**Hand-over after the visit to the state education authority**

They want a wooden desktop excavator-arm kit, worked by hand through water-filled syringes. Secondary pupils build it and learn about pressure and levers from it. It comes with a bucket and a spare gripper. The authority buys by open tender and the lowest compliant bid wins, so this is a cheap product. Expect 3,000 kits a year.

What the tender will ask:

- Four movements, each with its own control on a separate unit: turn, raise, stretch, curl.
- Lift 75 g at full reach, with the stand held or screwed to a board.
- Reach at least 180 mm from the axis on which it turns, and turn at least 60°.
- Scoop 20 ml of dry beans from the desk top and tip them into a beaker 100 mm high.
- The gripper must pick up things up to 40 mm across.
- The arm should stay where it is left when the pupil lets go, loaded as well as empty.
- Pupils push hard. Allow for 50 N of thumb on any control, also when the arm is blocked.
- The stand and the control unit must each fit 250 x 150 mm of desk, with the controls drawn right out. The arm's overhang and the hoses don't count.
- No more than 550 g ready for use, since kits are carried between rooms by the crate.
- Built with a screwdriver, small spanners and wood glue. No mains, no batteries.
- Wearing items must be ordinary catalogue goods that a teacher can change without breaking a joint.

It is used indoors, in lessons, with the odd drip of water. Design, materials, processes and suppliers are ours to choose.

The designer's answer:

**What the water must lift**

75 g weighs 0.74 N. Every movement is pushed one way and sucked back the other. A hand can push 20 N without trouble, but a pull ends at a vacuum. The pull therefore sizes the hydraulics.

1. **Eight equal 5 ml syringes.** A 12 mm bore has 113 mm², so suction gives 11 N, or 9 N after 2 N of piston drag. A 9 mm bore would give 6.2 N and leave 4.2 N, while the stick needs 7 N (decision 4). A larger syringe would spread the plates and need more water. Equal pairs move 1:1, which pupils can see. The longest stroke is about 43 mm, within the 44 mm scale.

**Links that leave room for a syringe**

2. **Pairs of 3 mm plates, nested.** A single thick plate would carry its syringe on one side and twist. Between two plates the syringe pushes near the middle. The inner gaps are 18.5 mm at the stick, 25 mm at the boom and 31.5 mm at the tower, with 0.25 mm of play beside each link. Pivots are M3 screws in 3.2 mm holes with locking nuts.

3. **Boom pushed up from the front.** The pivots are 129 mm apart. Stretched out, the elbow is 95 mm ahead of the slew axis, the stick adds 90 × cos 14° = 87 mm and the bucket 37 mm, so the teeth reach about 220 mm. There the syringe has a 50 mm lever. The load gives 0.74 × 235 = 174 N mm and the arm's own weight about 110, so the plunger bears 284 / 50 = 5.7 N. A syringe behind the boom would have to lift by suction. In front it can use the full push.

4. **Stick syringe behind the boom.** Under the stick it could push the load up, but it would stand where the bucket tucks in. Behind the boom it lifts by suction. Load and own weight make about 125 N mm at the elbow, and 125 / 18 = 7 N against 9 N available. No axis has a smaller margin.

5. **Barrels that rock.** A barrel must swing as its link turns. Those of the boom, stick and bucket each sit in a seat plate whose square tabs turn in round holes, so no extra pins are needed. The seat's keyhole is 9.3 mm for a 9.5 mm collar. It should hold 25 N against 11 N of suction, which a pull test must show, and a push lands on the barrel's shoulder. Two notched plates clamp each plunger at its thumb disc.

**Turning without a bearing**

6. **Syringe and crank.** A rack for the slew would need the same stroke and add teeth and backlash. A crank screw at 37 mm gives a lever of 30 to 37 mm and 70.5° of turn. The slew barrel is fixed in two uprights, so the crank block has a cross slot for the screw.

7. **A sliding disc.** The 102 mm turntable carries an 88 mm thrust washer, which slides on 0.5 mm acetal. The centre nut clamps a 3.2 mm sleeve through the 3 mm washer. It can be tightened fully and still leaves 0.2 mm of end play. MDF may come 0.2 mm too thick, which takes up all of it, so each batch of sheet must be gauged.

| Axis | Needed at plunger | Available |
|---|---|---|
| Slew | about 7 N, estimate | 9 N sucked |
| Boom | 5.7 N pushed | over 15 N, 8 N once braked |
| Stick | 7 N sucked, 8 N with the gripper | 9 N |
| Bucket | about 4 N, estimate | 9 N sucked; over 15 N pushed, 8 N once braked |

**Two tools**

8. **Slatted bucket.** Flat sheet can't bend round a scoop, so three slats and a toothed lip follow an arc between two sides. About 700 mm² × 34 mm gives 24 ml, of which the levers inside take about 1 ml.

9. **Rack gripper.** The plunger drives a double rack between two toothed fingers. Module 1.5 leaves teeth about 2.3 mm thick at the pitch line; module 1 would leave about 1.5 mm, which is frail in MDF. The tips open to 92 mm. Suction closes them with 9 / 2 × 10.5 / 52 = 0.9 N each.

**Controls that take a thumb**

10. **Four syringes side by side, 48 mm apart.** Their flanges drop into a 1.7 mm gap between two walls. The flange wall takes the push and has a tab under each syringe, where a cross rib backs it. The nozzle wall and top strip are pressed in dry, so the syringes lift out.

11. **Stops in the water.** Each circuit is filled so that the control piston bottoms just as its axis reaches the pushed end. A correctly filled kit then spares the arm the thumb's force at that end.

**Making**

- 36 kinds of piece are laser-cut from 3 mm MDF in one thickness. Moulds for so many shapes wouldn't pay at 3,000 kits, and a router leaves round corners in the tab slots. At 6 mm the two bases alone would add about 90 g, and all the wood together would break the mass limit.
- Slots are 0.2 mm wider than the sheet. Tabs have 0.5 mm lead-ins.
- The base and thrust washer are countersunk after cutting.
- The crank shim is 1 mm card and the slide washer acetal, both laser-cut.
- Bought: syringes, M3 screws, nuts and washers, two aluminium spacers, and clear PVC hose 4.2 mm outside and 3 mm inside.

**Assembly**

1. Glue the bucket. Fit the three rocking syringes to their seats and plunger clamps.
2. Close the levers over the bucket syringe's tool link and glue on the bucket, then close the stick, boom and tower plates over their syringes in that order.
3. Build the turntable, fix it to the base, stand the arm on it and drive the tower screws through the base's holes.
4. Add the slew syringe with its uprights and crank block, and glue the two ribs behind the rear upright.
5. Glue the console's fixed walls and ribs, then press in the nozzle wall with its syringes, and the strip.
6. Build the gripper with its tips touching.
7. Fill and bleed each circuit, nozzle up, and push the hoses on with the control plunger home and the axis at its pushed end. The boom hose passes in front of the tower, the bucket hose loops to the elbow, the stick hose enters behind the boom and the slew hose runs low to the rear upright. Leave slack for the full sweep.

To fit the gripper, take off the bucket and tool link. The nose plate's two screws then hold the gripper on top of the stick.

**Check against the tender**

- Four movements, separate controls: met.
- 75 g at full reach, stand held: met by calculation for a weight hung on the bucket, 7 N of 9 N at the stick. The gripper's tips stand 24 mm further out, which makes (125 + 0.74 × 24) / 18 = 8 N; with the drag only guessed, that isn't shown until it is measured. The slew's friction is to be tested.
- Reach 180 mm: met, about 220 mm. Turn 60°: met, 70.5°.
- Scoop 20 ml: met for volume, about 23 ml. The teeth reach the desk; how well they gather beans is to be tested.
- Beaker 100 mm high: missed with 20 ml of beans that lie level. The bucket's mouth is level only with the stick tucked in. To pass over the rim, the stick must rise to about 23° below level, and the mouth then tilts some 25°. Level beans then fill only about 330 mm² × 34 mm = 11 ml; how many more stay in a heap is to be tested. The bucket's floor must run one slat further round before the lip, to hold about 720 mm² × 34 mm = 24 ml at that tilt even if the beans lie level; whether it clears the boom syringe with the stick tucked in is to be checked.
- Things 40 mm across: met for opening. With 0.9 N at each tip, grip on heavy or smooth things is to be tested.
- Stays where left: by estimate up to about 30 g at full reach, where the two pistons' 4 N of drag just holds it; to be tested. Missed at 75 g; the hand stays on the plunger. The boom, stick and bucket controls need a friction brake of 8 N on the plunger, the stick's whole load with the gripper, since the drag is a guess; its rubbing part must be a catalogue item. It costs no suction and leaves 20 − 4 − 8 = 8 N of an easy push.
- 50 N against a blocked arm: to be tested. If the rear slew upright's two tabs, 11 x 3 mm together, took it alone, 50 N × 22.5 mm would give 68 MPa, more than the 30 MPa or so that MDF bears. Slewing itself needs 7 N, or 10 MPa. Two ribs behind the upright, 12 mm long and 16 mm high, therefore take the push into the base. Above them 50 N × 6.5 mm gives 9 MPa in the 23 mm upright; at its foot 50 × 22.5 / 13.6 = 83 N pulls on the screw, which makes 12 MPa under the nut. The console's flange wall would bear 33 MPa on a 26 mm tab alone; above its ribs 50 N × 9.5 mm gives 12 MPa. These, the other pieces and the hoses' hold on the nozzles at 50 / 113 = 0.44 MPa are to be tested.
- Desk area: met. The stand is 190 x 115 mm, the console 200 x 130 mm with its plungers out.
- 550 g: met as drawn, 415 g dry plus about 60 g of hose and water. The parts still missing may add 75 g at most and have to be weighed in.
- Screwdriver, spanners and glue: missed. The four countersunk screws also need a 2 mm hex key, and the centre nut a 5.5 mm socket. Cross-recessed screws seldom come in the crank screw's hard steel, so ask the authority whether both tools may come in the kit. No electrics: met.
- Replaceable wearing items: met for hoses, screws and syringes, if the syringes are of a make with a 9.5 mm collar. Missed for the slide washer, the wooden pivots, the bare holes of the M3 pivots, the crank block's slot and the gripper's teeth, which are our own pieces. Catalogue glides must replace the washer, and screws in push-in catalogue bushes the wooden pivots; bushes must line the M3 holes too, and catalogue parts be found for the slot and the teeth; the room for them has to be worked out, and the stick's tail pivot must move clear of the thumb disc, which leaves only (18 − 14) / 2 = 2 mm of plate for a screw.
- Low price: not costed; pieces, bought goods and packing must be priced for 3,000 kits before the bid.

Two more weak spots remain. A loose stand tips from about 30 g at full reach straight ahead, and from less when slewed to the side; the corner holes take screws. Bare MDF swells if water is left on it, so the pieces must come sealed, cut edges too, except where they are glued.

**An arm that sinks and a bucket that spills**

The model below doesn't have the brakes, extra slat, glides, bushes, other catalogue wearing parts and sealed wood yet, and they hold up its release; the two tools need the authority's answer before the bid.

design.py (build123d, millimetres) builds the pieces and their assembly, and ends with product, the parts list, where each made piece names the folder of its shop programs. Its other words: bodies: what moves as one, the first standing still; joins: how the copies of a body hold; joints: a tree, each at 0 in the pose drawn; stops: copies that meet at the end of a range; loops: pins that close a linkage; couples: gears, screws, belts and cables; cables: drawn only; order: each copy with the way it comes from, and how far; show: about six seconds of the product at work; along: threaded on before the wire is fixed; beside: lies by the product; yearly: how many are made in a year; spec: the ratings, loads, sizes and flows of such a product; drives: what moves each axis; tools: tool points with their payload. Part 1 of 2:

FILE: design.py
"""Hydraulic excavator arm kit: laser-cut MDF, eight syringes, four hoses, a bucket and a spare gripper."""

from math import acos, asin, atan2, cos, degrees, hypot, pi, radians, sin, sqrt, tan

from build123d import *


# Sheet and fits
T = 3
FIT = 0.2  # slot over tab
SLOT = T + FIT
LEAD_IN = 0.5  # on the corners of every tab and trunnion
SNUG = 0.1  # tab over slot, where a piece is pushed in dry so that it comes out again
PLAY = 0.25  # beside each link
RUN = 0.25  # round hole over its square trunnion
PIVOT_D, BOLT_D, SINK_D, SUNK_HEAD_D = 3.2, 3.4, 7.2, 6.72
NUT_AF, NUT_H, LOCK_NUT_H = 5.5, 2.4, 4
WASHER_D, WASHER_H, WIDE_WASHER_D, WIDE_WASHER_H = 7, 0.5, 9, 0.8
NUT_WEB, BOLT_DEPTH = 3, 8  # T-slot: from the edge to the nut, and to the end
CORNER_R, CORNER_HOLE_D = 6, 4

# 5 ml Luer-lock syringe (nozzle to ISO 80369-7), measured from the barrel's shoulder
BORE, BARREL_D, BARREL_L, END_WALL = 12, 14, 62, 1
FLANGE_L, FLANGE_W, FLANGE_T = 28, 18, 1.5
COLLAR_D, COLLAR_BORE, COLLAR_L, NOZZLE_D, NOZZLE_L = 9.5, 7.5, 8, 4, 10
PLUNGER_L, PISTON_L, ROD_W, RIB_T, THUMB_D, THUMB_T = 75, 7, 10.8, 1, 14, 1.4
CLOSED = END_WALL + PLUNGER_L  # to the back of the thumb disc, empty
BEAD_D, BEAD_L = 11.2, 1.5  # in the barrel's mouth: it guides the plunger and stops its head
SCALE_L, SCALE_TICKS, TICKS_PER_ML = 44.2, 25, 5
HOSE_D, HOSE_BORE = 4.2, 3
# The slit keyholes spring open over the collars and hold them with 25 N or more. Under load a seat cocks on its
# collar, which makes it bite harder; unloaded, the barrel twists out by hand.
GRIP = 0.2  # keyhole smaller than the collar
SUCTION_N, DRAG_N, HARD_PUSH_N, FULL_PUSH_N = 11, 2, 20, 50  # a vacuum, one piston's friction, and a thumb

# Base and slew drive
BASE_L, BASE_W, BASE_INSET, BASE_FRONT = 190, 115, 10, 59
DISC_D, THRUST_D = 102, 88
SLIDE_T = 0.5  # acetal washer on the base, on which the thrust washer runs
THRUST_Z = T + SLIDE_T
DISC_Z = THRUST_Z + T
SLEEVE_D, END_PLAY = 6, 0.2  # the centre screw clamps a sleeve, which is longer than the thrust washer is thick
SLEEVE_L = T + END_PLAY
SOCKET_HOLE_D, DRIVER_HOLE_D = 11, 7  # round the centre nut; under the turntable's screws
CRANK_R, CRANK_ANGLE = 37, -4.5
SLEW_SLANT, SLEW_OFFSET, SLEW_Z = 26.5, 35, 25.5
SLEW_SHOULDER, UPRIGHT_PITCH = 108, 49
UPRIGHT_W, UPRIGHT_TAB, REAR_TOP, FRONT_TOP = 23, 5.5, 35, 30
UPRIGHT_TAB_PITCH = UPRIGHT_W - UPRIGHT_TAB
UPRIGHT_RIB_L, UPRIGHT_RIB_TAB = 12, 6  # behind the rear upright, as high as the console's ribs: its jaws stay free to spring
CRANK_REACH, CRANK_SWING = 10, 11  # thumb disc to crank screw; cross slot

# Widths between the plates
STICK_IN = 18.5
BOOM_IN = STICK_IN + 2 * (T + PLAY)
TOWER_IN = BOOM_IN + 2 * (T + PLAY)
LEVER_IN = STICK_IN - 2 * (T + PLAY)
BUCKET_IN = 34
TOWER_OFFSET = 14

# Tower: forward of the slew axis, up from the table
DECK_Z = DISC_Z + T
BOOM_PIVOT, FOOT_PIVOT = (-15, 60.5), (23.5, 27)
CHEEK_BOLTS, CHEEK_TABS, CHEEK_TAB = (-18, 13.5), (-26.5, 24), 7
CHEEK_ARC_AT, CHEEK_ARC_R = (-2, 38), 19.5
WEB_BACK, WEB_H, WEB_TAB = 8, 24, 16  # cross piece that keeps the cheeks square

# Boom: from its pivot
ELBOW, BOOM_SEAT, STICK_SEAT = (10.5, 129), (12, 77), (-4.5, 29)
BOOM_SLOTS = [((14, 114), (1, 86)), ((-1.5, 68), (7.5, 38))]
WINDOW_W = 4
BRACE_AT, BRACE_ANGLE, BRACE_L, BRACE_TAB = (-9.5, 11.5), 75, 16, 8

# Stick: from the elbow, along its axis
STICK_L, NOSE_R, NOSE_H, NOSE_BOLT, NOSE_END = 90, 6.5, 12, 82, 87
TAIL_PIVOT, TOOL_SEAT, TAIL_EYE = (-23.5, -0.5), (-15.5, 15), (-35, -5.5)
STICK_DECK_Y, STICK_DECK_TAB = 6.5, 19
NOSE_TAB_X, NOSE_TAB = 76.5, 3
MOUNT_TABS = (76.5, 85.5)  # the gripper's plate goes over these
MOUNT_END = 88  # a shoulder ahead of the front tab: the plate is seated on both sides of its screw

# Rocking seats and plunger plates: widths of the square trunnions
SEAT_TAB, FOOT_TAB, TAIL_TAB, TOOL_SEAT_TAB, LINK_TAB = 4, 5.2, 6.6, 3.5, 3.1
SEAT_OFFSET, TOOL_SEAT_OFFSET = 15, 6.5
CLAMP_W, CLAMP_BACK, CLAMP_BOLT, CLAMP_END = 22, 8, 5, 9  # from the back of the thumb disc
FOOT_BACK = 12
TAIL_BACK = 19.2  # the tail plate's jaws meet the barrel's flange when the stick is right up
FOOT_REACH, TAIL_REACH, LINK_REACH = -4, -THUMB_T / 2, 33  # to the trunnions
CLAMP_Y = (T + RIB_T) / 2

# Bucket: from its pivot, along its top plate
LEVER_PIN, LEVER_BOLT_Y, LEVER_W, LEVER_BAR, HALVING = (26.5, 33), 21, 9, 7, 1
SPACER_D = 4.5  # tube on the levers' cross screw
BUCKET_CENTRE, BUCKET_R, BUCKET_MOUTH = (2, 9.5), 56.3, 26.5
TOP_Y, TOP_TAB_X, TOP_TAB = 6, 42.5, 7.5
SLAT_R, SLAT_FIRST, SLAT_STEP, SLAT_W, SLAT_TAB = 52.3, -13, -14, 12.3, 6.5
LIP_TEETH, LIP_TOOTH = 10, 2.8

# Console: x towards the nozzles
CONSOLE_L, CONSOLE_W, CONSOLE_INSET = 200, 95, 9
WALL_L = 174
WALL_TAB, BACK_TAB = 26, 16  # under each syringe; between them on the plunger and nozzle walls
NOZZLE_WALL_X, NOZZLE_WALL_TOP = 29, 41.5
FLANGE_X, FLANGE_GAP, FLANGE_WALL_TOP = -26.5, FLANGE_T + FIT, 39.5
CONTROL_PITCH, CONTROL_Z = 48, 28.5
STRIP_L, STRIP_W, EAR = 190, 25, 4
RIB_H, RIB_TAB = 16, 20  # cross ribs under the syringes

# Gripper: y back from the finger pivots
MODULE, PINION_TEETH, BACKLASH = 1.5, 14, 0.2
PINION_R = MODULE * PINION_TEETH / 2
FINGER_X, MOUNT_Y = 16.5, 14.5
PAD_HOLES = ((0, -36), (-3, -52))
PAD_R = 4.2
RACK_TRAVEL, RACK_THUMB_Y, RACK_JAW = (-1.9, 8), 31, 8.5
RACK_SPARE = 1  # the guide slot runs on past the shut position, so that the fingertips press on each other
NUT_WAY = 7.5  # in the plate, for the nut of the cap on the rack

# Pose, and each axis' range from it
SLEW, STICK_ANGLE, BUCKET_ANGLE = 4.5, -5, 34
SLEW_RANGE, BOOM_RANGE, STICK_RANGE, BUCKET_RANGE = (-8, 62.5), (-54, 8), (-40, 45), (-75, 2)
CONSOLE_AT, CONSOLE_ANGLE = (-200, 57), 8.5
CONTROLS = ("boom", "bucket", "stick", "slew")  # from the near end
GRIPPER_AT, GRIPPER_ANGLE = (118, 150), -40  # where the spare gripper lies


def outline(*corners):
    """A face through corners (x, y), or (x, y, radius) where they are rounded; counter-clockwise."""
    with BuildSketch() as face:
        Polygon(*[corner[:2] for corner in corners], align=None)
        for x, y, radius in (corner for corner in corners if len(corner) == 3):
            fillet(face.vertices().sort_by_distance((x, y, 0))[0], radius)
    return face.sketch


def mirrored(*half):
    """Corners below the x axis, from left to right, and their images above it."""
    return [*half, *[(x, -y, *radius) for x, y, *radius in reversed(half)]]


def trunnion_hole(tab):
    """The radius in which a square tab of that width turns."""
    return round(hypot(tab, T) + RUN, 1) / 2


def tabs(width, span=2 * T):
    """A bar along y whose ends are tabs or trunnions, with their lead-in; on an edge at y = 0, it is one tab."""
    with BuildSketch() as bar:
        Rectangle(width, span)
        chamfer(bar.vertices(), LEAD_IN)
    return bar.sketch


def nut_slot():
    """A T-slot for an M3 screw and its nut, up from an edge on the x axis."""
    with BuildSketch() as cut:
        Rectangle(PIVOT_D, BOLT_DEPTH, align=(Align.CENTER, Align.MIN))
        with Locations((0, NUT_WEB)):
            Rectangle(NUT_AF + FIT, NUT_H + FIT, align=(Align.CENTER, Align.MIN))
    return cut.sketch


def thumb_slot():
    """Takes a plunger's thumb disc, whose back is at x = 0, and its upright rib."""
    with BuildSketch() as cut:
        with Locations((-THUMB_T / 2, 0)):
            Rectangle(THUMB_T + FIT, THUMB_D + FIT)
        Rectangle(TAIL_BACK + 1, RIB_T + FIT, align=(Align.MAX, Align.CENTER))
    return cut.sketch


def keyhole(diameter, slit):
    """A round seat with a slit along +y, which lets the hose in."""
    with BuildSketch() as cut:
        Circle(diameter / 2)
        Rectangle(slit, 20, align=(Align.CENTER, Align.MIN))
    return cut.sketch


def polar(radius, angle):
    return radius * cos(radians(angle)), radius * sin(radians(angle))


# The slew syringe's frame: x along it from the shoulder, on the table
SLEW_LINE = Rot(0, 0, SLEW_SLANT - 90) * Pos(-SLEW_SHOULDER, SLEW_OFFSET)
UPRIGHTS = [SLEW_LINE * Pos(x, 0) * Rot(0, 0, 90) for x in (-T / 2, UPRIGHT_PITCH - T / 2)]
UPRIGHT_RIBS = [SLEW_LINE * Pos(-T - (FIT + UPRIGHT_RIB_L) / 2, side * UPRIGHT_TAB_PITCH / 2) for side in (-1, 1)]
# The cheeks' middle planes on the turntable: x forward
CHEEKS = [Pos(side * (TOWER_IN + T) / 2 - TOWER_OFFSET, 0) * Rot(0, 0, -90) for side in (-1, 1)]
SLATS = [Pos(*BUCKET_CENTRE) * Rot(0, 0, SLAT_FIRST + k * SLAT_STEP) * Pos(SLAT_R, 0) * Rot(0, 0, -90) for k in range(4)]
CONTROL_Y = [(k - 1.5) * CONTROL_PITCH for k in range(4)]
BACK_TAB_Y = [(k - 1) * CONTROL_PITCH for k in range(3)]
PLUNGER_WALL, FLANGE_WALL = (Pos(FLANGE_X + side * (FLANGE_GAP + T) / 2, 0) * Rot(0, 0, 90) for side in (-1, 1))
NOZZLE_WALL = Pos(NOZZLE_WALL_X, 0) * Rot(0, 0, 90)
RIB_L = NOZZLE_WALL_X - FLANGE_X - FLANGE_GAP / 2 - 1.5 * T - FIT
RIBS = [Pos(NOZZLE_WALL_X - (T + FIT + RIB_L) / 2, y) for y in CONTROL_Y]
WEB = Pos(-TOWER_OFFSET, WEB_BACK)
CHEEK_SCREWS = [cheek * Pos(x, 0) for cheek in CHEEKS for x in CHEEK_BOLTS]
CRANK_AT = polar(CRANK_R, CRANK_ANGLE)
DRIVER_HOLES = [Rot(0, 0, SLEW) * place for place in (*CHEEK_SCREWS, Pos(*CRANK_AT))]
SUNK_HOLES = [(0, 0), *[tuple(place.position)[:2] for place in UPRIGHTS]]


def make_base():
    with BuildPart() as base:
        with BuildSketch():
            with Locations((0, BASE_L / 2 - BASE_FRONT)):
                RectangleRounded(BASE_W, BASE_L, CORNER_R)
                with GridLocations(BASE_W - 2 * BASE_INSET, BASE_L - 2 * BASE_INSET, 2, 2):
                    Circle(CORNER_HOLE_D / 2, mode=Mode.SUBTRACT)
            with Locations(*UPRIGHTS), GridLocations(UPRIGHT_TAB_PITCH, 0, 2, 1):
                Rectangle(UPRIGHT_TAB + FIT, SLOT, mode=Mode.SUBTRACT)
            with Locations(*UPRIGHT_RIBS):
                Rectangle(UPRIGHT_RIB_TAB + FIT, SLOT, mode=Mode.SUBTRACT)
            with Locations(*DRIVER_HOLES):
                Circle(DRIVER_HOLE_D / 2, mode=Mode.SUBTRACT)
        extrude(amount=T)
        with Locations(*[Pos(x, y) * Rot(180, 0, 0) for x, y in SUNK_HOLES]):
            CounterSinkHole(PIVOT_D / 2, SINK_D / 2, counter_sink_angle=90)  # heads sunk in the underside
    return base.part


def upright(top, seat):
    """The outline of both slew uprights; the base's top is y = 0."""
    with BuildSketch() as face:
        Rectangle(UPRIGHT_W, top - T, align=(Align.CENTER, Align.MIN))
        with GridLocations(UPRIGHT_TAB_PITCH, 0, 2, 1):
            add(tabs(UPRIGHT_TAB))
        add(nut_slot(), mode=Mode.SUBTRACT)
        with Locations((0, SLEW_Z - T)):
            add(seat, mode=Mode.SUBTRACT)
    return face.sketch


def make_rear_upright():
    with BuildPart() as plate:
        extrude(upright(REAR_TOP, keyhole(COLLAR_D - GRIP, HOSE_D + 1)), T)
    return plate.part


def make_front_upright():
    with BuildPart() as plate:
        extrude(upright(FRONT_TOP, keyhole(BARREL_D + FIT, BARREL_D + FIT)), T)
    return plate.part


def tabbed(length, height, tab):
    """A plain wall that stands on y = 0, with one tab below."""
    with BuildSketch() as face:
        Rectangle(length, height, align=(Align.CENTER, Align.MIN))
        add(tabs(tab))
    return face.sketch


def make_upright_rib():
    """Takes the slew barrel's push from the rear upright into the base."""
    with BuildPart() as rib:
        extrude(tabbed(UPRIGHT_RIB_L, RIB_H, UPRIGHT_RIB_TAB), T)
    return rib.part


def make_tower_web():
    with BuildPart() as web:
        extrude(tabbed(TOWER_IN - FIT, WEB_H, WEB_TAB), T)
    return web.part


def make_slide_washer():
    with BuildPart() as washer:
        with BuildSketch():
            Circle(THRUST_D / 2)
            Circle(PIVOT_D / 2, mode=Mode.SUBTRACT)
            with Locations(*DRIVER_HOLES):
                Circle(DRIVER_HOLE_D / 2, mode=Mode.SUBTRACT)
        extrude(amount=SLIDE_T)
    return washer.part


def make_thrust_washer():
    with BuildPart() as washer:
        with BuildSketch():
            Circle(THRUST_D / 2)
            Circle((SLEEVE_D + FIT) / 2, mode=Mode.SUBTRACT)
            with Locations(*CHEEK_SCREWS):
                Circle(DRIVER_HOLE_D / 2, mode=Mode.SUBTRACT)  # room for the screw heads
        extrude(amount=T)
        with Locations(Pos(*CRANK_AT) * Rot(180, 0, 0)):
            CounterSinkHole(PIVOT_D / 2, SINK_D / 2, counter_sink_angle=90)  # the crank screw is clamped through both sheets
    return washer.part


def make_turntable():
    with BuildPart() as disc:
        with BuildSketch():
            Circle(DISC_D / 2)
            Circle(SOCKET_HOLE_D / 2, mode=Mode.SUBTRACT)
            with Locations(CRANK_AT):
                Circle(PIVOT_D / 2, mode=Mode.SUBTRACT)
            with Locations(*CHEEK_SCREWS):
                Circle(BOLT_D / 2, mode=Mode.SUBTRACT)
            with Locations(*CHEEKS), Locations(*[(x, 0) for x in CHEEK_TABS]):
                Rectangle(CHEEK_TAB + FIT, SLOT, mode=Mode.SUBTRACT)
            with Locations(WEB):
                Rectangle(WEB_TAB + FIT, SLOT, mode=Mode.SUBTRACT)
        extrude(amount=T)
    return disc.part


def crank_block():
    """The outline of the crank block's three layers."""
    with BuildSketch() as face:
        add(outline(*mirrored((-CLAMP_BACK, -CLAMP_W / 2, 1), (CRANK_REACH + 6, -CLAMP_W / 2, 1))))
        add(thumb_slot(), mode=Mode.SUBTRACT)
        with Locations((CRANK_REACH, 0)):
            SlotCenterToCenter(CRANK_SWING, PIVOT_D, rotation=90, mode=Mode.SUBTRACT)
    return face.sketch


def make_crank_plate():
    with BuildPart() as plate:
        extrude(crank_block(), T)
    return plate.part


def make_crank_shim():  # as thick as the plunger's rib
    with BuildPart() as shim:
        with BuildSketch():
            add(crank_block())
            with Locations((FIT, 0)):
                Rectangle(2 * CLAMP_BACK, 2 * CLAMP_W, align=(Align.MAX, Align.CENTER), mode=Mode.SUBTRACT)
        extrude(amount=RIB_T)
    return shim.part


def make_cheek():
    with BuildPart() as cheek:
        with BuildSketch():
            add(outline((-32, DECK_Z), (33.5, DECK_Z), (39.5, 26, 2), (19, 41, 36), (21, 75.5, 1), (-2, 78.5, 80), (-31, 75, 19), (-33.5, 38, 150)))
            with Locations(*[(x, DECK_Z) for x in CHEEK_TABS]):
                add(tabs(CHEEK_TAB))
            with Locations(*[(x, DECK_Z) for x in CHEEK_BOLTS]):
                add(nut_slot(), mode=Mode.SUBTRACT)
            with Locations((0, DECK_Z)):
                RectangleRounded(6.4, 4.8, 1.5, mode=Mode.SUBTRACT)  # clears the centre nut
            with BuildLine(mode=Mode.PRIVATE) as curve:
                CenterArc(CHEEK_ARC_AT, CHEEK_ARC_R, 88, 180)
            SlotArc(curve.edge(), T, mode=Mode.SUBTRACT)
            with Locations(BOOM_PIVOT):
                Circle(PIVOT_D / 2, mode=Mode.SUBTRACT)
            with Locations(FOOT_PIVOT):
                Circle(trunnion_hole(FOOT_TAB), mode=Mode.SUBTRACT)
        extrude(amount=T)
    return cheek.part


def make_boom_plate():
    with BuildPart() as plate:
        with BuildSketch():
            add(outline((-17, -12.5, 22), (10, -12.5, 25),  # foot between the cheeks
                        (28, 12, 4), (21, 50, 200), (29, 134, 16), (-7.5, 134, 17), (-10.5, 66, 230), (-31, 9, 20)))
            for start, end in BOOM_SLOTS:
                SlotCenterPoint((Vector(start) + Vector(end)) / 2, end, WINDOW_W, mode=Mode.SUBTRACT)
            with Locations((0, 0), ELBOW):
                Circle(PIVOT_D / 2, mode=Mode.SUBTRACT)
            with Locations(BOOM_SEAT, STICK_SEAT):
                Circle(trunnion_hole(SEAT_TAB), mode=Mode.SUBTRACT)
            with Locations(BRACE_AT):
                Rectangle(BRACE_TAB + FIT, SLOT, rotation=BRACE_ANGLE, mode=Mode.SUBTRACT)
        extrude(amount=T)
    return plate.part


def make_boom_brace():
    with BuildPart() as brace:
        with BuildSketch():
            Rectangle(BRACE_L, BOOM_IN)
            add(tabs(BRACE_TAB, BOOM_IN + 2 * T))
        extrude(amount=T)
    return brace.part


def seat(inner, tab, offset, top, radius):
    """A rocking seat between plates that are `inner` apart: trunnions on the x axis, the keyhole above."""
    half = inner / 2 - PLAY
    with BuildSketch() as face:
        add(outline((-half, -tab / 2 - 1), (half, -tab / 2 - 1), (half, top, radius), (-half, top, radius)))
        add(tabs(tab, inner + 2 * T - FIT), rotation=90)
        with Locations((0, offset)):
            add(keyhole(COLLAR_D - GRIP, HOSE_D), mode=Mode.SUBTRACT)
    return face.sketch


def make_seat():
    with BuildPart() as plate:
        extrude(seat(BOOM_IN, SEAT_TAB, SEAT_OFFSET, 24, 6), T)
    return plate.part


def make_tool_seat():
    with BuildPart() as plate:
        extrude(seat(STICK_IN, TOOL_SEAT_TAB, TOOL_SEAT_OFFSET, 14.5, 3), T)
    return plate.part


def plunger_plate(width, back=CLAMP_BACK, tab=0, reach=0):
    """One jaw of a plunger clamp, with trunnions at `reach` if `tab` is given."""
    with BuildSketch() as face:
        add(outline(*mirrored((-back, -width / 2, 1), (CLAMP_END, -width / 2, 1))))
        if tab:
            with Locations((reach, 0)):
                add(tabs(tab, width + 2 * (PLAY + T) - FIT))
        add(thumb_slot(), mode=Mode.SUBTRACT)
        with Locations((CLAMP_BOLT, 0)):
            Circle(PIVOT_D / 2, mode=Mode.SUBTRACT)
    return face.sketch


def make_foot_plate():
    with BuildPart() as plate:
        extrude(plunger_plate(TOWER_IN - 2 * PLAY, FOOT_BACK, FOOT_TAB, FOOT_REACH), T)
    return plate.part


def make_tail_plate():
    with BuildPart() as plate:
        extrude(plunger_plate(STICK_IN - 2 * PLAY, TAIL_BACK, TAIL_TAB, TAIL_REACH), T)
    return plate.part


def make_cap():
    with BuildPart() as cap:
        extrude(plunger_plate(CLAMP_W), T)
    return cap.part


def make_tail_cap():
    with BuildPart() as cap:
        extrude(plunger_plate(STICK_IN - FIT), T)
    return cap.part


def make_tool_link():
    neck = LEVER_IN / 2 - PLAY
    with BuildPart() as link:
        with BuildSketch():
            add(outline(*mirrored((-CLAMP_BACK, -CLAMP_W / 2, 1), (20, -CLAMP_W / 2, 4), (20, -neck, 1), (LINK_REACH + 3, -neck))))
            with Locations((LINK_REACH, 0)):
                add(tabs(LINK_TAB, LEVER_IN + 2 * T - FIT))
            add(thumb_slot(), mode=Mode.SUBTRACT)
            with Locations((CLAMP_BOLT, 0)):
                Circle(PIVOT_D / 2, mode=Mode.SUBTRACT)
        extrude(amount=T)
    return link.part


def make_stick_plate():
    rear, front = MOUNT_TABS
    with BuildPart() as plate:
        with BuildSketch():
            add(outline((-42.5, -6.5, 4), (-13, -20, 40), (40, -NOSE_H, 250), (NOSE_END, -NOSE_H), (NOSE_END, 0), (MOUNT_END, 0),
                        (MOUNT_END, NOSE_H), (front, NOSE_H), (front, NOSE_H + 2, LEAD_IN), (NOSE_BOLT + PIVOT_D / 2, NOSE_H + 2),
                        (NOSE_BOLT + PIVOT_D / 2, NOSE_H), (rear + T, NOSE_H), (rear + T, NOSE_H + T), (rear, NOSE_H + T, LEAD_IN), (rear, NOSE_H),
                        (rear - 5, NOSE_H), (54.5, 12.7), (54.5, 17, 3.5), (44, 17, 3.5), (44, 13), (16, 14.5, 90), (-19, 23.5, 21), (-32.5, 1, 3)))
            with Locations((STICK_L, 0)):
                Circle(NOSE_R)
            with Locations((NOSE_TAB_X, -NOSE_H)):
                add(tabs(NOSE_TAB))
            with Locations(Pos(NOSE_BOLT, -NOSE_H), Pos(NOSE_BOLT, NOSE_H) * Rot(0, 0, 180)):
                add(nut_slot(), mode=Mode.SUBTRACT)
            with Locations((49, NOSE_H)):
                Rectangle(FLANGE_GAP + 2 * FIT, 6, align=(Align.CENTER, Align.MIN), mode=Mode.SUBTRACT)  # holds the barrel's flange for the gripper
            with Locations((19.5, 12.5)):
                Rectangle(SLOT, 5, align=(Align.CENTER, Align.MIN), mode=Mode.SUBTRACT)
            with Locations((46.5, -0.5)):
                SlotOverall(57, WINDOW_W, mode=Mode.SUBTRACT)
            with Locations((0, STICK_DECK_Y)):
                Rectangle(STICK_DECK_TAB + FIT, SLOT, mode=Mode.SUBTRACT)
            for at, radius in (((0, 0), PIVOT_D / 2), ((STICK_L, 0), PIVOT_D / 2), (TAIL_EYE, 2),
                               (TAIL_PIVOT, trunnion_hole(TAIL_TAB)), (TOOL_SEAT, trunnion_hole(TOOL_SEAT_TAB))):
                with Locations(at):
                    Circle(radius, mode=Mode.SUBTRACT)
        extrude(amount=T)
    return plate.part


def make_stick_deck():
    with BuildPart() as deck:
        with BuildSketch():
            with Locations((-STICK_DECK_TAB / 2, 0)):
                Rectangle(30, STICK_IN, align=(Align.MIN, Align.CENTER))
            add(tabs(STICK_DECK_TAB, STICK_IN + 2 * T))
        extrude(amount=T)
    return deck.part


def make_nose_plate():
    half = STICK_IN / 2 + T + 2.5
    with BuildPart() as plate:
        with BuildSketch():
            add(outline(*mirrored((72, -half, 2), (NOSE_END, -half, 2))))
            with GridLocations(0, STICK_IN + T, 1, 2):
                with Locations((NOSE_TAB_X, 0)):
                    Rectangle(NOSE_TAB + FIT, SLOT, mode=Mode.SUBTRACT)
                with Locations((NOSE_BOLT, 0)):
                    Circle(PIVOT_D / 2, mode=Mode.SUBTRACT)
        extrude(amount=T)
    return plate.part


def make_lever():
    x, y = LEVER_PIN
    rear, front, top = x - LEVER_W / 2, x + LEVER_W / 2, y + LEVER_W / 2
    toe = TOP_Y - SLOT / 2  # runs on under the bucket's top to the first slat
    with BuildPart() as lever:
        with BuildSketch():
            add(outline((0, -LEVER_BAR / 2), (BUCKET_R, -LEVER_BAR / 2), (BUCKET_R, toe), (front, toe), (front, top, 2), (rear, top, 2),
                        (rear, LEVER_BAR / 2), (0, LEVER_BAR / 2)))
            Circle(LEVER_W / 2)
            with Locations(SLATS[0] * Pos(0, -T / 2)):
                Rectangle(2 * SLAT_W, SLAT_W, align=(Align.CENTER, Align.MIN), mode=Mode.SUBTRACT)
            with Locations((front - HALVING, TOP_Y)):
                Rectangle(HALVING, SLOT, align=(Align.MIN, Align.CENTER), mode=Mode.SUBTRACT)
            with Locations((0, 0), (x, LEVER_BOLT_Y)):
                Circle(PIVOT_D / 2, mode=Mode.SUBTRACT)
            with Locations(LEVER_PIN):
                Circle(trunnion_hole(LINK_TAB), mode=Mode.SUBTRACT)
        extrude(amount=T)
    return lever.part


def make_bucket_top():
    tongue, half = LEVER_IN / 2 + 2 * T, BUCKET_IN / 2
    with BuildPart() as top:
        with BuildSketch():
            add(outline(*mirrored((19, -tongue, 1), (BUCKET_MOUTH, -tongue), (BUCKET_MOUTH, -half), (55.5, -half))))
            with Locations((TOP_TAB_X, 0)):
                add(tabs(TOP_TAB, BUCKET_IN + 2 * T))
            with Locations((LEVER_PIN[0] + LEVER_W / 2 - HALVING, 0)), GridLocations(0, LEVER_IN + T, 1, 2):
                Rectangle(12, SLOT, align=(Align.MAX, Align.CENTER), mode=Mode.SUBTRACT)
        extrude(amount=T)
    return top.part


def make_bucket_side():
    with BuildPart() as side:
        with BuildSketch():
            with Locations(BUCKET_CENTRE):
                Circle(BUCKET_R)
            with Locations((BUCKET_MOUTH, BUCKET_CENTRE[1])):
                Rectangle(BUCKET_R, BUCKET_R, align=(Align.MIN, Align.MAX), mode=Mode.INTERSECT)
            with Locations(*SLATS):
                Rectangle(SLAT_TAB + FIT, SLOT, mode=Mode.SUBTRACT)
            with Locations((TOP_TAB_X, TOP_Y)):
                Rectangle(TOP_TAB + FIT, SLOT, mode=Mode.SUBTRACT)
        extrude(amount=T)
    return side.part


def slat():
    with BuildSketch() as face:
        Rectangle(SLAT_W, BUCKET_IN)
        add(tabs(SLAT_TAB, BUCKET_IN + 2 * T))
    return face.sketch


def make_slat():
    with BuildPart() as plate:
        extrude(slat(), T)
    return plate.part


def make_lip():
    pitch = BUCKET_IN / LIP_TEETH
    with BuildPart() as lip:
        with BuildSketch():
            add(slat())
            with Locations((SLAT_W / 2, 0)), GridLocations(0, pitch, 1, LIP_TEETH):
                Polygon(*mirrored((0, 0.15 - pitch / 2), (LIP_TOOTH, -0.25)), align=None)
        extrude(amount=T)
    return lip.part


def make_console_base():
    with BuildPart() as base:
        with BuildSketch():
            RectangleRounded(CONSOLE_W, CONSOLE_L, CORNER_R)
            with GridLocations(CONSOLE_W - 2 * CONSOLE_INSET, CONSOLE_L - 2 * CONSOLE_INSET, 2, 2):
                Circle(CORNER_HOLE_D / 2, mode=Mode.SUBTRACT)
            for place, row, length in ((PLUNGER_WALL, BACK_TAB_Y, BACK_TAB + FIT), (FLANGE_WALL, CONTROL_Y, WALL_TAB + FIT), (NOZZLE_WALL, BACK_TAB_Y, BACK_TAB - SNUG)):
                with Locations(*[place * Pos(x, 0) for x in row]):
                    Rectangle(length, SLOT, mode=Mode.SUBTRACT)
            with Locations(*RIBS):
                Rectangle(RIB_TAB + FIT, SLOT, mode=Mode.SUBTRACT)
        extrude(amount=T)
    return base.part


def wall(top, radius, seat, row, tab):
    """A console wall with its tabs and four seats; the base's top is y = 0."""
    with BuildSketch() as face:
        with Locations((0, (top - T) / 2)):
            RectangleRounded(WALL_L, top - T, radius)
        with Locations(*[(x, 0) for x in row]):
            add(tabs(tab))
        with Locations(*[(x, CONTROL_Z - T) for x in CONTROL_Y]):
            add(seat, mode=Mode.SUBTRACT)
    return face.sketch


def make_nozzle_wall():
    with BuildPart() as plate:
        extrude(wall(NOZZLE_WALL_TOP, 4, keyhole(BARREL_D + FIT, HOSE_D), BACK_TAB_Y, BACK_TAB), T)
    return plate.part


def notched_wall(row, tab):
    """One of the two walls that trap the barrels' flanges."""
    with BuildSketch() as face:
        add(wall(FLANGE_WALL_TOP, 1.5, keyhole(BARREL_D + FIT, BARREL_D + FIT), row, tab))
        with Locations((0, FLANGE_WALL_TOP - 2 * T - EAR / 2)), GridLocations(WALL_L, 0, 2, 1):
            Rectangle(2 * EAR, EAR)  # the top strip lies on these ears
    return face.sketch


def make_flange_wall():
    """Takes the thumb's push."""
    with BuildPart() as plate:
        extrude(notched_wall(CONTROL_Y, WALL_TAB), T)
    return plate.part


def make_plunger_wall():
    """Takes the pull, which suction limits."""
    with BuildPart() as plate:
        extrude(notched_wall(BACK_TAB_Y, BACK_TAB), T)
    return plate.part


def make_console_rib():
    with BuildPart() as rib:
        extrude(tabbed(RIB_L, RIB_H, RIB_TAB), T)
    return rib.part


def make_top_strip():
    with BuildPart() as strip:
        with BuildSketch():
            RectangleRounded(STRIP_W, STRIP_L, CORNER_R)
            Rectangle(2 * T + FLANGE_GAP + FIT, WALL_L - SNUG, mode=Mode.SUBTRACT)
        extrude(amount=T)
    return strip.part


def make_gripper_plate():
    rear, front = MOUNT_TABS
    with BuildPart() as plate:
        with BuildSketch():
            add(outline((-28, -15, 12), (-4, -15, 1), (-4, -9, 2), (4, -9, 2), (4, -15, 1), (28, -15, 12), (28, 23, 15), (-28, 23, 15)))
            with GridLocations(FINGER_X, 0, 3, 1):
                Circle(PIVOT_D / 2, mode=Mode.SUBTRACT)
            with Locations((0, MOUNT_Y + NOSE_BOLT - (rear + front) / 2)), GridLocations(STICK_IN + T, 0, 2, 1):
                Rectangle(SLOT, front - rear + FIT, mode=Mode.SUBTRACT)  # for the stick's tabs and screws
            with Locations((0, RACK_THUMB_Y - CLAMP_BOLT)):
                SlotCenterToCenter(2 * RACK_TRAVEL[1], NUT_WAY, rotation=90, mode=Mode.SUBTRACT)
        extrude(amount=T)
    return plate.part


def make_rack():
    pitch, line = pi * MODULE, FINGER_X - PINION_R
    root, tip = line - 1.25 * MODULE, line + MODULE
    flank = lambda x: pitch / 4 - BACKLASH / 4 - (x - line) * tan(radians(20))
    back, out = RACK_TRAVEL[0] - RACK_SPARE, RACK_TRAVEL[1]
    with BuildPart() as rack:
        with BuildSketch():
            with Locations((0, -10)):
                Rectangle(2 * root, RACK_THUMB_Y + 10, align=(Align.CENTER, Align.MIN))
            with Locations(*[(0, (k + 0.5) * pitch) for k in range(-2, 4)]):
                Polygon((root, -flank(root)), (tip, -flank(tip)), (tip, flank(tip)), (root, flank(root)),
                        (-root, flank(root)), (-tip, flank(tip)), (-tip, -flank(tip)), (-root, -flank(root)), align=None)
            with Locations(Pos(0, RACK_THUMB_Y) * Rot(0, 0, -90)):
                add(outline(*mirrored((-RACK_JAW, -CLAMP_W / 2 + 1, 1), (4, -CLAMP_W / 2 + 1, 1))))
                add(thumb_slot(), mode=Mode.SUBTRACT)
            with Locations((0, RACK_THUMB_Y - CLAMP_BOLT)):
                Circle(PIVOT_D / 2, mode=Mode.SUBTRACT)  # for the tool link's cap, which holds the plunger down
            with Locations((0, (back + out) / 2)):
                SlotOverall(out - back + T, PIVOT_D, rotation=90, mode=Mode.SUBTRACT)
        extrude(amount=T)
    return rack.part


def pinion_tooth():
    """One 20 degree involute tooth along +x."""
    base, root, tip = PINION_R * cos(radians(20)), PINION_R - 1.25 * MODULE, PINION_R + MODULE
    involute = lambda r: degrees(tan(acos(base / r)) - acos(base / r))
    half = lambda r: degrees((pi * MODULE - BACKLASH) / 4 / PINION_R) + involute(PINION_R) - involute(r)
    with BuildSketch() as tooth:
        with BuildLine():
            for side in (-1, 1):
                ThreePointArc(*[polar(r, side * half(r)) for r in (base, PINION_R + 0.3, tip)])
                Line(polar(base, side * half(base)), polar(root - 1, side * half(base) * 0.85))
            Line(polar(tip, -half(tip)), polar(tip, half(tip)))
            Line(polar(root - 1, -half(base) * 0.85), polar(root - 1, half(base) * 0.85))
        make_face()
    return tooth.sketch


def make_finger():
    """The finger on the +x side; turned over, it is the other one."""
    step = 360 / PINION_TEETH
    with BuildPart() as finger:
        with BuildSketch():
            Circle(PINION_R - 1.25 * MODULE)
            with BuildLine():
                Polyline(polar(PINION_R, 90), (0, 0), polar(PINION_R, -75))
                ThreePointArc(polar(PINION_R, -75), polar(PINION_R, 0), polar(PINION_R, 90))
            make_face()
            with PolarLocations(0, 7, 180 - 3 * step, 7 * step):
                add(pinion_tooth())
            add(outline((1.5, -5), (2.5, -25.5, 3), (-3.2, -33.5), (3, -38.5), (10.5, -28, 4), (9, -3)))
            SlotCenterPoint(*pad_line(), 2 * PAD_R)
            SlotCenterPoint((6, -17), (6.3, -22), 2.2, mode=Mode.SUBTRACT)
            SlotCenterPoint((4.4, -29.7), (5.6, -28), 2.2, mode=Mode.SUBTRACT)
            with Locations((0, 0), *PAD_HOLES):
                Circle(PIVOT_D / 2, mode=Mode.SUBTRACT)
        extrude(amount=T)
    return finger.part


def pad_line():
    first, second = map(Vector, PAD_HOLES)
    return (first + second) / 2, second


def make_finger_pad():
    with BuildPart() as pad:
        with BuildSketch():
            SlotCenterPoint(*pad_line(), 2 * PAD_R)
            with Locations(*PAD_HOLES):
                Circle(PIVOT_D / 2, mode=Mode.SUBTRACT)
        extrude(amount=T)
    return pad.part


# Bought parts. The syringe lies along x, with the plunger towards +x.
def make_barrel():
    end = BARREL_L + FLANGE_T
    with BuildPart() as barrel:
        with BuildSketch() as section:
            Polygon((-NOZZLE_L, 1), (END_WALL, 1), (END_WALL, BORE / 2), (end - BEAD_L, BORE / 2), (end - BEAD_L, BEAD_D / 2), (end, BEAD_D / 2),
                    (end, BARREL_D / 2), (0, BARREL_D / 2),
                    (0, COLLAR_D / 2), (-COLLAR_L, COLLAR_D / 2), (-COLLAR_L, COLLAR_BORE / 2), (-1, COLLAR_BORE / 2),
                    (-1, NOZZLE_D / 2 + 0.03 * (NOZZLE_L - 1)), (-NOZZLE_L, NOZZLE_D / 2), align=None)
            chamfer([section.vertices().sort_by_distance(corner)[0] for corner in ((-COLLAR_L, COLLAR_D / 2), (-NOZZLE_L, NOZZLE_D / 2))], LEAD_IN)
        revolve(axis=Axis.X)
        with BuildSketch(Plane.YZ.offset(BARREL_L)):
            Ellipse(FLANGE_L / 2, FLANGE_W / 2)
            Circle(BORE / 2, mode=Mode.SUBTRACT)
        extrude(amount=FLANGE_T)
        for every, arc in ((1, 25), (TICKS_PER_ML, 50)):  # the scale
            with BuildSketch():
                with Locations(*[(END_WALL + k * SCALE_L / SCALE_TICKS, BARREL_D / 2) for k in range(every, SCALE_TICKS + 1, every)]):
                    Rectangle(0.3, 0.2)
            revolve(axis=Axis.X, revolution_arc=arc, mode=Mode.SUBTRACT)
    return barrel.part


def make_plunger():
    """From the back of the thumb disc."""
    head = PISTON_L - PLUNGER_L
    with BuildPart() as plunger:
        with BuildSketch(Plane.YZ):
            Rectangle(ROD_W, RIB_T)
            Rectangle(RIB_T, ROD_W)
        extrude(amount=head)
        for x, diameter, length in ((-THUMB_T, THUMB_D, THUMB_T), (head, BORE - 0.6, 1), (head - 3, 4, 3), (head - 4.5, 7, 1.5)):
            with BuildSketch(Plane.YZ.offset(x)):
                Circle(diameter / 2)
            extrude(amount=length)
    return plunger.part


def make_piston():
    """The rubber cap with two sealing rings, on the plunger's button."""
    face, head, ring, waist = -PLUNGER_L, PISTON_L - PLUNGER_L, BORE / 2, BORE / 2 - 0.6
    with BuildPart() as piston:
        with BuildSketch():
            Polygon((face, 0), (head - 4.5, 0), (head - 4.5, 3.5), (head - 3, 3.5), (head - 3, 2), (head, 2), (head, ring), (head - 1.5, ring),
                    (head - 2, waist), (face + 2, waist), (face + 1.5, ring), (face, ring), align=None)
        revolve(axis=Axis.X)
    return piston.part


def make_screw(length):
    """ISO 7045 M3, with a slot through its cross recess."""
    with BuildPart() as screw:
        Cylinder(2.8, 2.4, align=(Align.CENTER, Align.CENTER, Align.MIN))
        fillet(screw.edges().sort_by(Axis.Z)[-1], 1.3)
        Cylinder(1.5, length, align=(Align.CENTER, Align.CENTER, Align.MAX))
        with BuildSketch(Plane.XY.offset(2.4)):
            Rectangle(6, 0.7)
            Rectangle(0.7, 3)
        extrude(amount=-1.4, mode=Mode.SUBTRACT)
    return screw.part


def make_sunk_screw(length):
    """ISO 10642 M3."""
    with BuildPart() as screw:
        with BuildSketch(Plane.XZ):
            Polygon((0, -length), (1.5, -length), (1.5, -1.86), (SUNK_HEAD_D / 2, 0), (0, 0), align=None)
        revolve(axis=Axis.Z)
        with BuildSketch():
            RegularPolygon(1, 6, major_radius=False)
        extrude(amount=-1.3, mode=Mode.SUBTRACT)
    return screw.part


def make_nut(locking=False):
    """ISO 4032 M3, or ISO 10511 M3 with its nylon insert."""
    with BuildPart() as nut:
        with BuildSketch():
            RegularPolygon(NUT_AF / 2, 6, major_radius=False)
        extrude(amount=NUT_H)
        if locking:
            with Locations((0, 0, NUT_H)):
                Cone(2.6, 2.2, LOCK_NUT_H - NUT_H, align=(Align.CENTER, Align.CENTER, Align.MIN))
        Hole(1.5)
    return nut.part


def make_washer(diameter, height):
    """A washer or a spacer tube for M3."""
    with BuildPart() as washer:
        Cylinder(diameter / 2, height, align=(Align.CENTER, Align.CENTER, Align.MIN))
        Hole(PIVOT_D / 2)
    return washer.part


# Frames. In the arm's, x is forward, y up, and z along the pivots.
TABLE = Rot(0, 0, SLEW)
ARM = TABLE * Plane((-TOWER_OFFSET, 0, 0), x_dir=(0, -1, 0), z_dir=(-1, 0, 0)).location
BOOM = ARM * Pos(*BOOM_PIVOT)
STICK = BOOM * Pos(*ELBOW) * Rot(0, 0, STICK_ANGLE)
BUCKET = STICK * Pos(STICK_L, 0) * Rot(0, 0, BUCKET_ANGLE)
CONSOLE = Pos(*CONSOLE_AT) * Rot(0, 0, CONSOLE_ANGLE)
FLIP = Rot(180, 0, 0)
UP = Rot(-90, 0, 0)  # turns z onto the frame's y
CROSS = UP * Pos(0, 0, -T / 2)  # a plate that lies across the arm
SQUARE = Rot(0, 90, 0) * Pos(0, 0, -T / 2)  # a plate square to a syringe
SUNK = Pos(0, 0, (SUNK_HEAD_D - SINK_D) / 2)  # a head below the face
STANDING = Pos(0, 0, T) * Rot(90, 0, 0) * Pos(0, 0, -T / 2)  # a wall on a base


def point(frame, x=0, y=0, z=0):
    return [round(v, 4) for v in (frame * Pos(x, y, z)).position]


def way(frame, x=0, y=0, z=0):
    return [round(v, 6) for v in ((frame * Pos(x, y, z)).position - frame.position).normalized()]


def sides(frame, inner):
    """The far and the near plate of a link."""
    return [frame * Pos(0, 0, -inner / 2 - T), frame * Pos(0, 0, inner / 2)]


def through(frame, inner, head):
    """A screw and its nut through a link's two plates; `head` is the side of the head, 1 or -1."""
    screw = frame * (Pos() if head > 0 else FLIP) * Pos(0, 0, inner / 2 + T)
    return screw, screw * Pos(0, 0, -inner - 2 * T) * FLIP


def t_joint(edge):
    """The screw and the nut of a T-slot whose edge is at `edge`, z pointing into the slot."""
    return edge * Pos(0, 0, -T) * FLIP, edge * Pos(0, 0, NUT_WEB) * Rot(0, 0, 90)


class Cylinder5ml:
    """A working syringe between its seat's trunnions and those of its plunger plate."""

    def __init__(self, seat_pivot, rod_pivot, offset, plate_side, reach):
        u, v, _ = (seat_pivot.inverse() * rod_pivot).position
        aside = offset + plate_side * CLAMP_Y
        self.rod_pivot = rod_pivot
        self.frame = seat_pivot * Rot(0, 0, degrees(atan2(v, u) - asin(aside / hypot(u, v))))
        self.fill = sqrt(u * u + v * v - aside * aside) - T / 2 - CLOSED - reach
        self.barrel = self.frame * Pos(T / 2, offset)
        self.thumb = self.barrel * Pos(CLOSED + self.fill, 0)
        self.plate, self.cap = (self.thumb * Pos(0, side * CLAMP_Y) * CROSS for side in (plate_side, -plate_side))
        bolt = self.thumb * Pos(CLAMP_BOLT, 0) * UP
        self.screw, self.nut = bolt * Pos(0, 0, CLAMP_Y + T / 2), bolt * Pos(0, 0, -CLAMP_Y - T / 2) * FLIP
        self.washers = [bolt * Pos(0, 0, -WASHER_H), bolt]


def working(axis, angle=0):
    """The syringe of the boom, stick or bucket, with that axis turned by `angle`."""
    turn = Rot(0, 0, angle)
    if axis == "boom":
        return Cylinder5ml(BOOM * turn * Pos(*BOOM_SEAT), ARM * Pos(*FOOT_PIVOT), SEAT_OFFSET, 1, FOOT_REACH)
    if axis == "stick":
        return Cylinder5ml(BOOM * Pos(*STICK_SEAT), STICK * turn * Pos(*TAIL_PIVOT), SEAT_OFFSET, -1, TAIL_REACH)
    return Cylinder5ml(STICK * Pos(*TOOL_SEAT), BUCKET * turn * Pos(*LEVER_PIN), TOOL_SEAT_OFFSET, -1, LINK_REACH)


def stroke(axis, angle):
    """How far the working plunger comes out when that axis turns by `angle`."""
    if axis == "slew":
        return (SLEW_LINE.inverse() * Rot(0, 0, angle) * CRANK).position.X - (SLEW_LINE.inverse() * CRANK).position.X
    return working(axis, angle).fill - working(axis).fill

WORKING = LIFT, CROWD, CURL = [working(axis) for axis in ("boom", "stick", "bucket")]
CRANK = TABLE * Pos(*CRANK_AT)
RANGES = {"slew": SLEW_RANGE, "boom": BOOM_RANGE, "stick": STICK_RANGE, "bucket": BUCKET_RANGE}
STROKES = {axis: sorted(round(stroke(axis, end), 2) for end in span) for axis, span in RANGES.items()}
# Each hose is connected with its control plunger home and its axis at the pushed end of the range. The thumb then ends
# on the control barrel's floor and never stalls the arm, and no circuit holds more than 5 ml.
CONTROL_FILL = {axis: STROKES[axis][1] for axis in CONTROLS}

BLOCK_HALF = RIB_T / 2 + T + PLAY
SLEW_BARREL = SLEW_LINE * Pos(0, 0, SLEW_Z)
SLEW_THUMB = SLEW_BARREL * Pos((SLEW_LINE.inverse() * CRANK).position.X - CRANK_REACH, 0)
CONTROL_BARRELS = [CONSOLE * Pos(FLANGE_X + FLANGE_T / 2 + BARREL_L, y, CONTROL_Z) * Rot(0, 0, 180) for y in CONTROL_Y]
CONTROL_THUMBS = [barrel * Pos(CLOSED + fill, 0) for barrel, fill in zip(CONTROL_BARRELS, CONTROL_FILL.values())]
BARRELS = [SLEW_BARREL * Rot(-45, 0, 0), *[c.barrel for c in WORKING], *CONTROL_BARRELS]
THUMBS = [SLEW_THUMB, *[c.thumb for c in WORKING], *CONTROL_THUMBS]

BOOM_BOLT, ELBOW_BOLT = through(BOOM, TOWER_IN, -1), through(STICK, BOOM_IN, 1)
BUCKET_BOLT, LEVER_BOLT = through(BUCKET, STICK_IN, -1), through(BUCKET * Pos(LEVER_PIN[0], LEVER_BOLT_Y), LEVER_IN, -1)
UPRIGHT_JOINTS = [t_joint(place * Pos(0, 0, T)) for place in UPRIGHTS]
CHEEK_JOINTS = [t_joint(TABLE * place * Pos(0, 0, DECK_Z)) for place in CHEEK_SCREWS]
NOSE_JOINTS = [t_joint(STICK * Pos(NOSE_BOLT, -NOSE_H, side * (STICK_IN + T) / 2) * UP) for side in (-1, 1)]

# The spare gripper lies on the ends of its screws; its plate's top is z = 0.
# To fit it, bucket and tool link come off, and the nose plate's screws hold it on top of the stick.
# The barrel is turned so that its flange lies in the stick's notches, and the thumb disc drops into the rack.
# The tool link's cap, screw, washers and nut then clamp the plunger to the rack.
GRIPPER_SCREW = 12
GRIPPER_HEAD = T + PLAY
GRIPPER_TILT = degrees(atan2(2 * T - GRIPPER_HEAD, -PAD_HOLES[1][1]))
GRIPPER = Pos(*GRIPPER_AT) * Rot(0, 0, GRIPPER_ANGLE) * Rot(GRIPPER_TILT, 0, 0) * Pos(0, 1.5, GRIPPER_SCREW - GRIPPER_HEAD)
TURNED = Pos(0, 0, T) * Rot(0, 180, 0)
FINGERS = [GRIPPER * Pos(FINGER_X, 0), GRIPPER * Pos(-FINGER_X, 0) * TURNED]
GRIPPER_PIVOTS = [GRIPPER * Pos(x, 0) for x in (FINGER_X, -FINGER_X, 0)]
PAD_BOLTS = [GRIPPER * Pos(side * (FINGER_X + x), y) for side in (1, -1) for x, y in PAD_HOLES]

if __name__ == "__main__":
    cheek, boom_plate, stick_plate, lever = make_cheek(), make_boom_plate(), make_stick_plate(), make_lever()
    seat_plate, cap, crank_plate, bucket_side, bucket_slat = make_seat(), make_cap(), make_crank_plate(), make_bucket_side(), make_slat()
    console_rib, upright_rib, finger, finger_pad = make_console_rib(), make_upright_rib(), make_finger(), make_finger_pad()
    barrel, plunger, piston = make_barrel(), make_plunger(), make_piston()
    screws = {length: make_screw(length) for length in (10, 12, 25, 30, 40, 45)}
    sunk_screw, nut, lock_nut, washer = make_sunk_screw(10), make_nut(), make_nut(locking=True), make_washer(WASHER_D, WASHER_H)
    wide_washer = make_washer(WIDE_WASHER_D, WIDE_WASHER_H)
    assembly = Compound(children=[
        Location() * make_base(),  # Base-1
        UPRIGHTS[0] * STANDING * make_rear_upright(),  # Rear upright-1
        UPRIGHTS[1] * STANDING * make_front_upright(),  # Front upright-1
        *[place * STANDING * upright_rib for place in UPRIGHT_RIBS],  # Upright rib
        Pos(0, 0, T) * make_slide_washer(),  # Slide washer-1
        TABLE * Pos(0, 0, THRUST_Z) * make_thrust_washer(),  # Thrust washer-1
        TABLE * Pos(0, 0, DISC_Z) * make_turntable(),  # Turntable-1
        *[SLEW_THUMB * Pos(0, 0, z) * crank_plate for z in (-RIB_T / 2 - T, RIB_T / 2)],  # Crank plate
        SLEW_THUMB * Pos(0, 0, -RIB_T / 2) * make_crank_shim(),  # Crank shim-1
        TABLE * WEB * Pos(0, 0, DISC_Z) * STANDING * make_tower_web(),  # Tower web-1
        *[place * cheek for place in sides(ARM, TOWER_IN)],  # Cheek
        *[place * boom_plate for place in sides(BOOM, BOOM_IN)],  # Boom plate
        BOOM * Pos(*BRACE_AT) * Rot(0, 0, BRACE_ANGLE) * CROSS * make_boom_brace(),  # Boom brace-1
        *[c.frame * SQUARE * seat_plate for c in (LIFT, CROWD)],  # Seat
        CURL.frame * SQUARE * make_tool_seat(),  # Tool seat-1
        LIFT.plate * make_foot_plate(),  # Foot plate-1
        CROWD.plate * make_tail_plate(),  # Tail plate-1
        CURL.plate * make_tool_link(),  # Tool link-1
        *[c.cap * cap for c in (LIFT, CURL)],  # Cap
        CROWD.cap * make_tail_cap(),  # Tail cap-1
        *[place * stick_plate for place in sides(STICK, STICK_IN)],  # Stick plate
        STICK * Pos(0, STICK_DECK_Y) * CROSS * make_stick_deck(),  # Stick deck-1
        STICK * Pos(0, -NOSE_H - T / 2) * CROSS * make_nose_plate(),  # Nose plate-1
        *[place * lever for place in sides(BUCKET, LEVER_IN)],  # Lever
        BUCKET * Pos(0, TOP_Y) * CROSS * make_bucket_top(),  # Bucket top-1
        *[place * bucket_side for place in sides(BUCKET, BUCKET_IN)],  # Bucket side
        *[BUCKET * place * CROSS * bucket_slat for place in SLATS[:3]],  # Slat
        BUCKET * SLATS[3] * CROSS * make_lip(),  # Lip-1
        CONSOLE * make_console_base(),  # Console base-1
        CONSOLE * NOZZLE_WALL * STANDING * make_nozzle_wall(),  # Nozzle wall-1
        CONSOLE * FLANGE_WALL * STANDING * make_flange_wall(),  # Flange wall-1
        CONSOLE * PLUNGER_WALL * STANDING * make_plunger_wall(),  # Plunger wall-1
        *[CONSOLE * place * STANDING * console_rib for place in RIBS],  # Console rib
        CONSOLE * Pos(FLANGE_X, 0, FLANGE_WALL_TOP - T) * make_top_strip(),  # Top strip-1
        GRIPPER * Pos(0, 0, -T) * make_gripper_plate(),  # Gripper plate-1
        GRIPPER * make_rack(),  # Rack-1
        *[place * finger for place in FINGERS],  # Finger
        *[GRIPPER * Pos(0, 0, T) * place * finger_pad for place in (Pos(FINGER_X, 0), Pos(-FINGER_X, 0) * TURNED)],  # Finger pad
        *[place * barrel for place in BARRELS],  # Barrel
        *[place * plunger for place in THUMBS],  # Plunger
        *[place * piston for place in THUMBS],  # Piston
        *[screw * SUNK * sunk_screw for screw, _ in UPRIGHT_JOINTS],  # Sunk screw
        *[screw * screws[10] for screw, _ in CHEEK_JOINTS + NOSE_JOINTS],  # Slot screw
        *[place * nut for _, place in UPRIGHT_JOINTS + CHEEK_JOINTS + NOSE_JOINTS],  # Slot nut
        FLIP * SUNK * make_sunk_screw(14),  # Centre screw-1
        Pos(0, 0, THRUST_Z) * make_washer(SLEEVE_D, SLEEVE_L),  # Centre sleeve-1
        Pos(0, 0, THRUST_Z + SLEEVE_L) * wide_washer,  # Wide washer-1
        Pos(0, 0, THRUST_Z + SLEEVE_L + WIDE_WASHER_H) * lock_nut,  # Centre nut-1
        CRANK * Pos(0, 0, THRUST_Z) * FLIP * SUNK * make_sunk_screw(40),  # Crank screw-1
        CRANK * Pos(0, 0, DECK_Z) * wide_washer,  # Wide washer-2
        CRANK * Pos(0, 0, DECK_Z + WIDE_WASHER_H) * lock_nut,  # Crank nut-1
        *[CRANK * Pos(0, 0, SLEW_Z + z) * lock_nut for z in (-BLOCK_HALF - LOCK_NUT_H, BLOCK_HALF)],  # Block nut
        BOOM_BOLT[0] * screws[45],  # Boom screw-1
        ELBOW_BOLT[0] * screws[40],  # Elbow screw-1
        BUCKET_BOLT[0] * screws[30],  # Bucket screw-1
        LEVER_BOLT[0] * screws[25],  # Lever screw-1
        LEVER_BOLT[0] * Pos(0, 0, -T - LEVER_IN) * make_washer(SPACER_D, LEVER_IN),  # Lever spacer-1
        *[place * lock_nut for _, place in (BOOM_BOLT, ELBOW_BOLT, BUCKET_BOLT, LEVER_BOLT)],  # Pivot nut
        *[c.screw * screws[10] for c in WORKING],  # Clamp screw
        *[place * washer for c in WORKING for place in c.washers],  # Clamp washer
        *[c.nut * nut for c in WORKING],  # Clamp nut
        *[place * Pos(0, 0, GRIPPER_HEAD) * screws[GRIPPER_SCREW] for place in GRIPPER_PIVOTS],  # Gripper screw
        *[place * Pos(0, 0, -T) * FLIP * lock_nut for place in GRIPPER_PIVOTS],  # Gripper nut
        *[place * Pos(0, 0, 2 * T) * screws[GRIPPER_SCREW] for place in PAD_BOLTS],  # Pad screw
        *[place * FLIP * nut for place in PAD_BOLTS],  # Pad nut
    ])

MADE = ["Base", "Rear upright", "Front upright", "Thrust washer", "Turntable", "Crank plate", "Cheek", "Boom plate", "Boom brace", "Seat",
        "Tool seat", "Foot plate", "Tail plate", "Tool link", "Cap", "Tail cap", "Stick plate", "Stick deck", "Nose plate", "Lever",
        "Bucket top", "Bucket side", "Slat", "Lip", "Console base", "Nozzle wall", "Flange wall", "Top strip", "Gripper plate", "Rack",
        "Finger", "Finger pad", "Console rib", "Plunger wall", "Tower web", "Upright rib"]
STANDARD = {"Sunk screw": "ISO10642 M3x10", "Centre screw": "ISO10642 M3x14", "Crank screw": "ISO10642 M3x40",  # class 10.9, threaded to the head
            "Gripper screw": "ISO7045 M3x12", "Pad screw": "ISO7045 M3x12",
            "Lever screw": "ISO7045 M3x25", "Bucket screw": "ISO7045 M3x30", "Clamp washer": "ISO7089 M3",
            **dict.fromkeys(("Slot screw", "Clamp screw"), "ISO7045 M3x10"),
            **dict.fromkeys(("Slot nut", "Clamp nut", "Pad nut"), "ISO4032 M3"),
            **dict.fromkeys(("Centre nut", "Crank nut", "Block nut", "Pivot nut", "Gripper nut"), "ISO10511 M3")}
SYRINGE = "syringe 5 ml Luer lock, as hydraulic cylinder, bore 12, collar 9.5"  # of one make, to which the keyholes are cut
PIVOT_AXIS = way(ARM, z=1)
SYRINGE_OF = {"slew": 1, "boom": 2, "stick": 3, "bucket": 4}
CONTROL_OF = {axis: 5 + k for k, axis in enumerate(CONTROLS)}
CYLINDER_OF = {"boom": LIFT, "stick": CROWD, "bucket": CURL}


def copies(name, *numbers):
    return [f"{name}-{n}" for n in numbers]


def rod(n):
    return [f"Plunger-{n}", f"Piston-{n}"]


def clamp_hardware(n):
    return [f"Clamp screw-{n}", f"Clamp nut-{n}", *copies("Clamp washer", 2 * n - 1, 2 * n)]


def hinge(name, on, moves, frame, span=None, **more):
    return {"name": name, "type": "hinge", "on": on, "moves": moves, "at": point(frame), "axis": way(frame, z=1), **({"range": span} if span else {}), **more}


def slide(name, on, moves, frame, span, **more):
    return {"name": name, "type": "slide", "on": on, "moves": moves, "at": point(frame), "axis": way(frame, x=1), "range": span, **more}


LEVERAGE = {axis: (STROKES[axis][1] - STROKES[axis][0]) / radians(end - start) / 1000 for axis, (start, end) in RANGES.items()}  # mean, in metres
LEVERAGE["stick"] = (stroke("stick", STICK_RANGE[0]) - stroke("stick", STICK_RANGE[0] + 1)) / radians(1) / 1000  # it lifts by suction: its shortest lever
STROKE_SECONDS = 1.5


def put(*names, frame=Pos(), side=(0, 0, 1), travel=30, **more):
    return {"put": list(names), "from": way(frame, *side), "travel": travel, **more}


def cylinder_steps(name, c, n, seat_copy, plate, cap, plate_side):
    """Seat, syringe and plunger clamp; n counts the clamps."""
    return {"group": name, "steps": [
        {"put": [f"Barrel-{n + 1}", *rod(n + 1)]},
        put(seat_copy, frame=c.frame, side=(-1, 0, 0)),
        put(plate, frame=c.frame, side=(0, plate_side, 0)),
        put(f"Clamp washer-{2 * n - (plate_side < 0)}", frame=c.frame, side=(0, -plate_side, 0)),
        put(f"Clamp washer-{2 * n - (plate_side > 0)}", frame=c.frame, side=(0, -plate_side, 0)),
        put(cap, frame=c.frame, side=(0, -plate_side, 0)),
        put(f"Clamp screw-{n}", frame=c.screw), put(f"Clamp nut-{n}", frame=c.nut)]}


# Each hose's way from the console to its working syringe: the body that it moves with, and a point.
HOSE_WAYS = {
    # The boom's arch stays between the stick's plates and behind its nose plate, and leaves sideways under them
    "boom": [("frame", -100, 13, 15), ("frame", -71, -6, 6), ("frame", -58, -44, 16), ("turntable", -8, -54, 26), ("boom barrel", 23, -42, 72),
             ("boom barrel", 25, -28, 98), ("boom barrel", 13, -25, 113), ("boom barrel", -6, -32, 128), ("boom barrel", -15, -43, 152),
             ("boom barrel", -18, -34, 164), ("boom barrel", -17, -20, 163)],
    "bucket": [("frame", -127, 56, 27), ("frame", -106, 116, 24), ("frame", -116, 151, 57), ("frame", -126, 91, 130), ("boom", -70, 86, 157), ("boom", -30, 73, 192)],
    "stick": [("frame", -126, 97, 24), ("frame", -61, 136, 27), ("frame", -33, 125, 56), ("turntable", -22, 82, 58), ("stick barrel", -17, 44, 66)],
    "slew": [("frame", -138, 140, 25), ("frame", -99, 141, 17), ("frame", -52, 144, 22)],
}
WORKING_BODY = {"slew": "frame", **{axis: f"{axis} barrel" for axis in CYLINDER_OF}}


def hose(axis):
    """From the control syringe's nozzle to the working one's."""
    start, end = BARRELS[CONTROL_OF[axis] - 1], BARRELS[SYRINGE_OF[axis] - 1]
    spots = [Vector(point(start, -NOZZLE_L)), *[Vector(spot) for _, *spot in HOSE_WAYS[axis]], Vector(point(end, -NOZZLE_L))]
    headings = [way(start, -1), *[list(((b - a).normalized() + (c - b).normalized()).normalized()) for a, b, c in zip(spots, spots[1:], spots[2:])], way(end, 1)]
    bodies = ["frame", *[body for body, *_ in HOSE_WAYS[axis]], WORKING_BODY[axis]]
    return [[body, list(spot), heading] for body, spot, heading in zip(bodies, spots, headings)]


def piston_face(axis, control, sense):
    n, body = (CONTROL_OF[axis], f"{axis} handle") if control else (SYRINGE_OF[axis], f"{axis} rod")
    return [body, point(THUMBS[n - 1], -PLUNGER_L), way(THUMBS[n - 1], sense)]
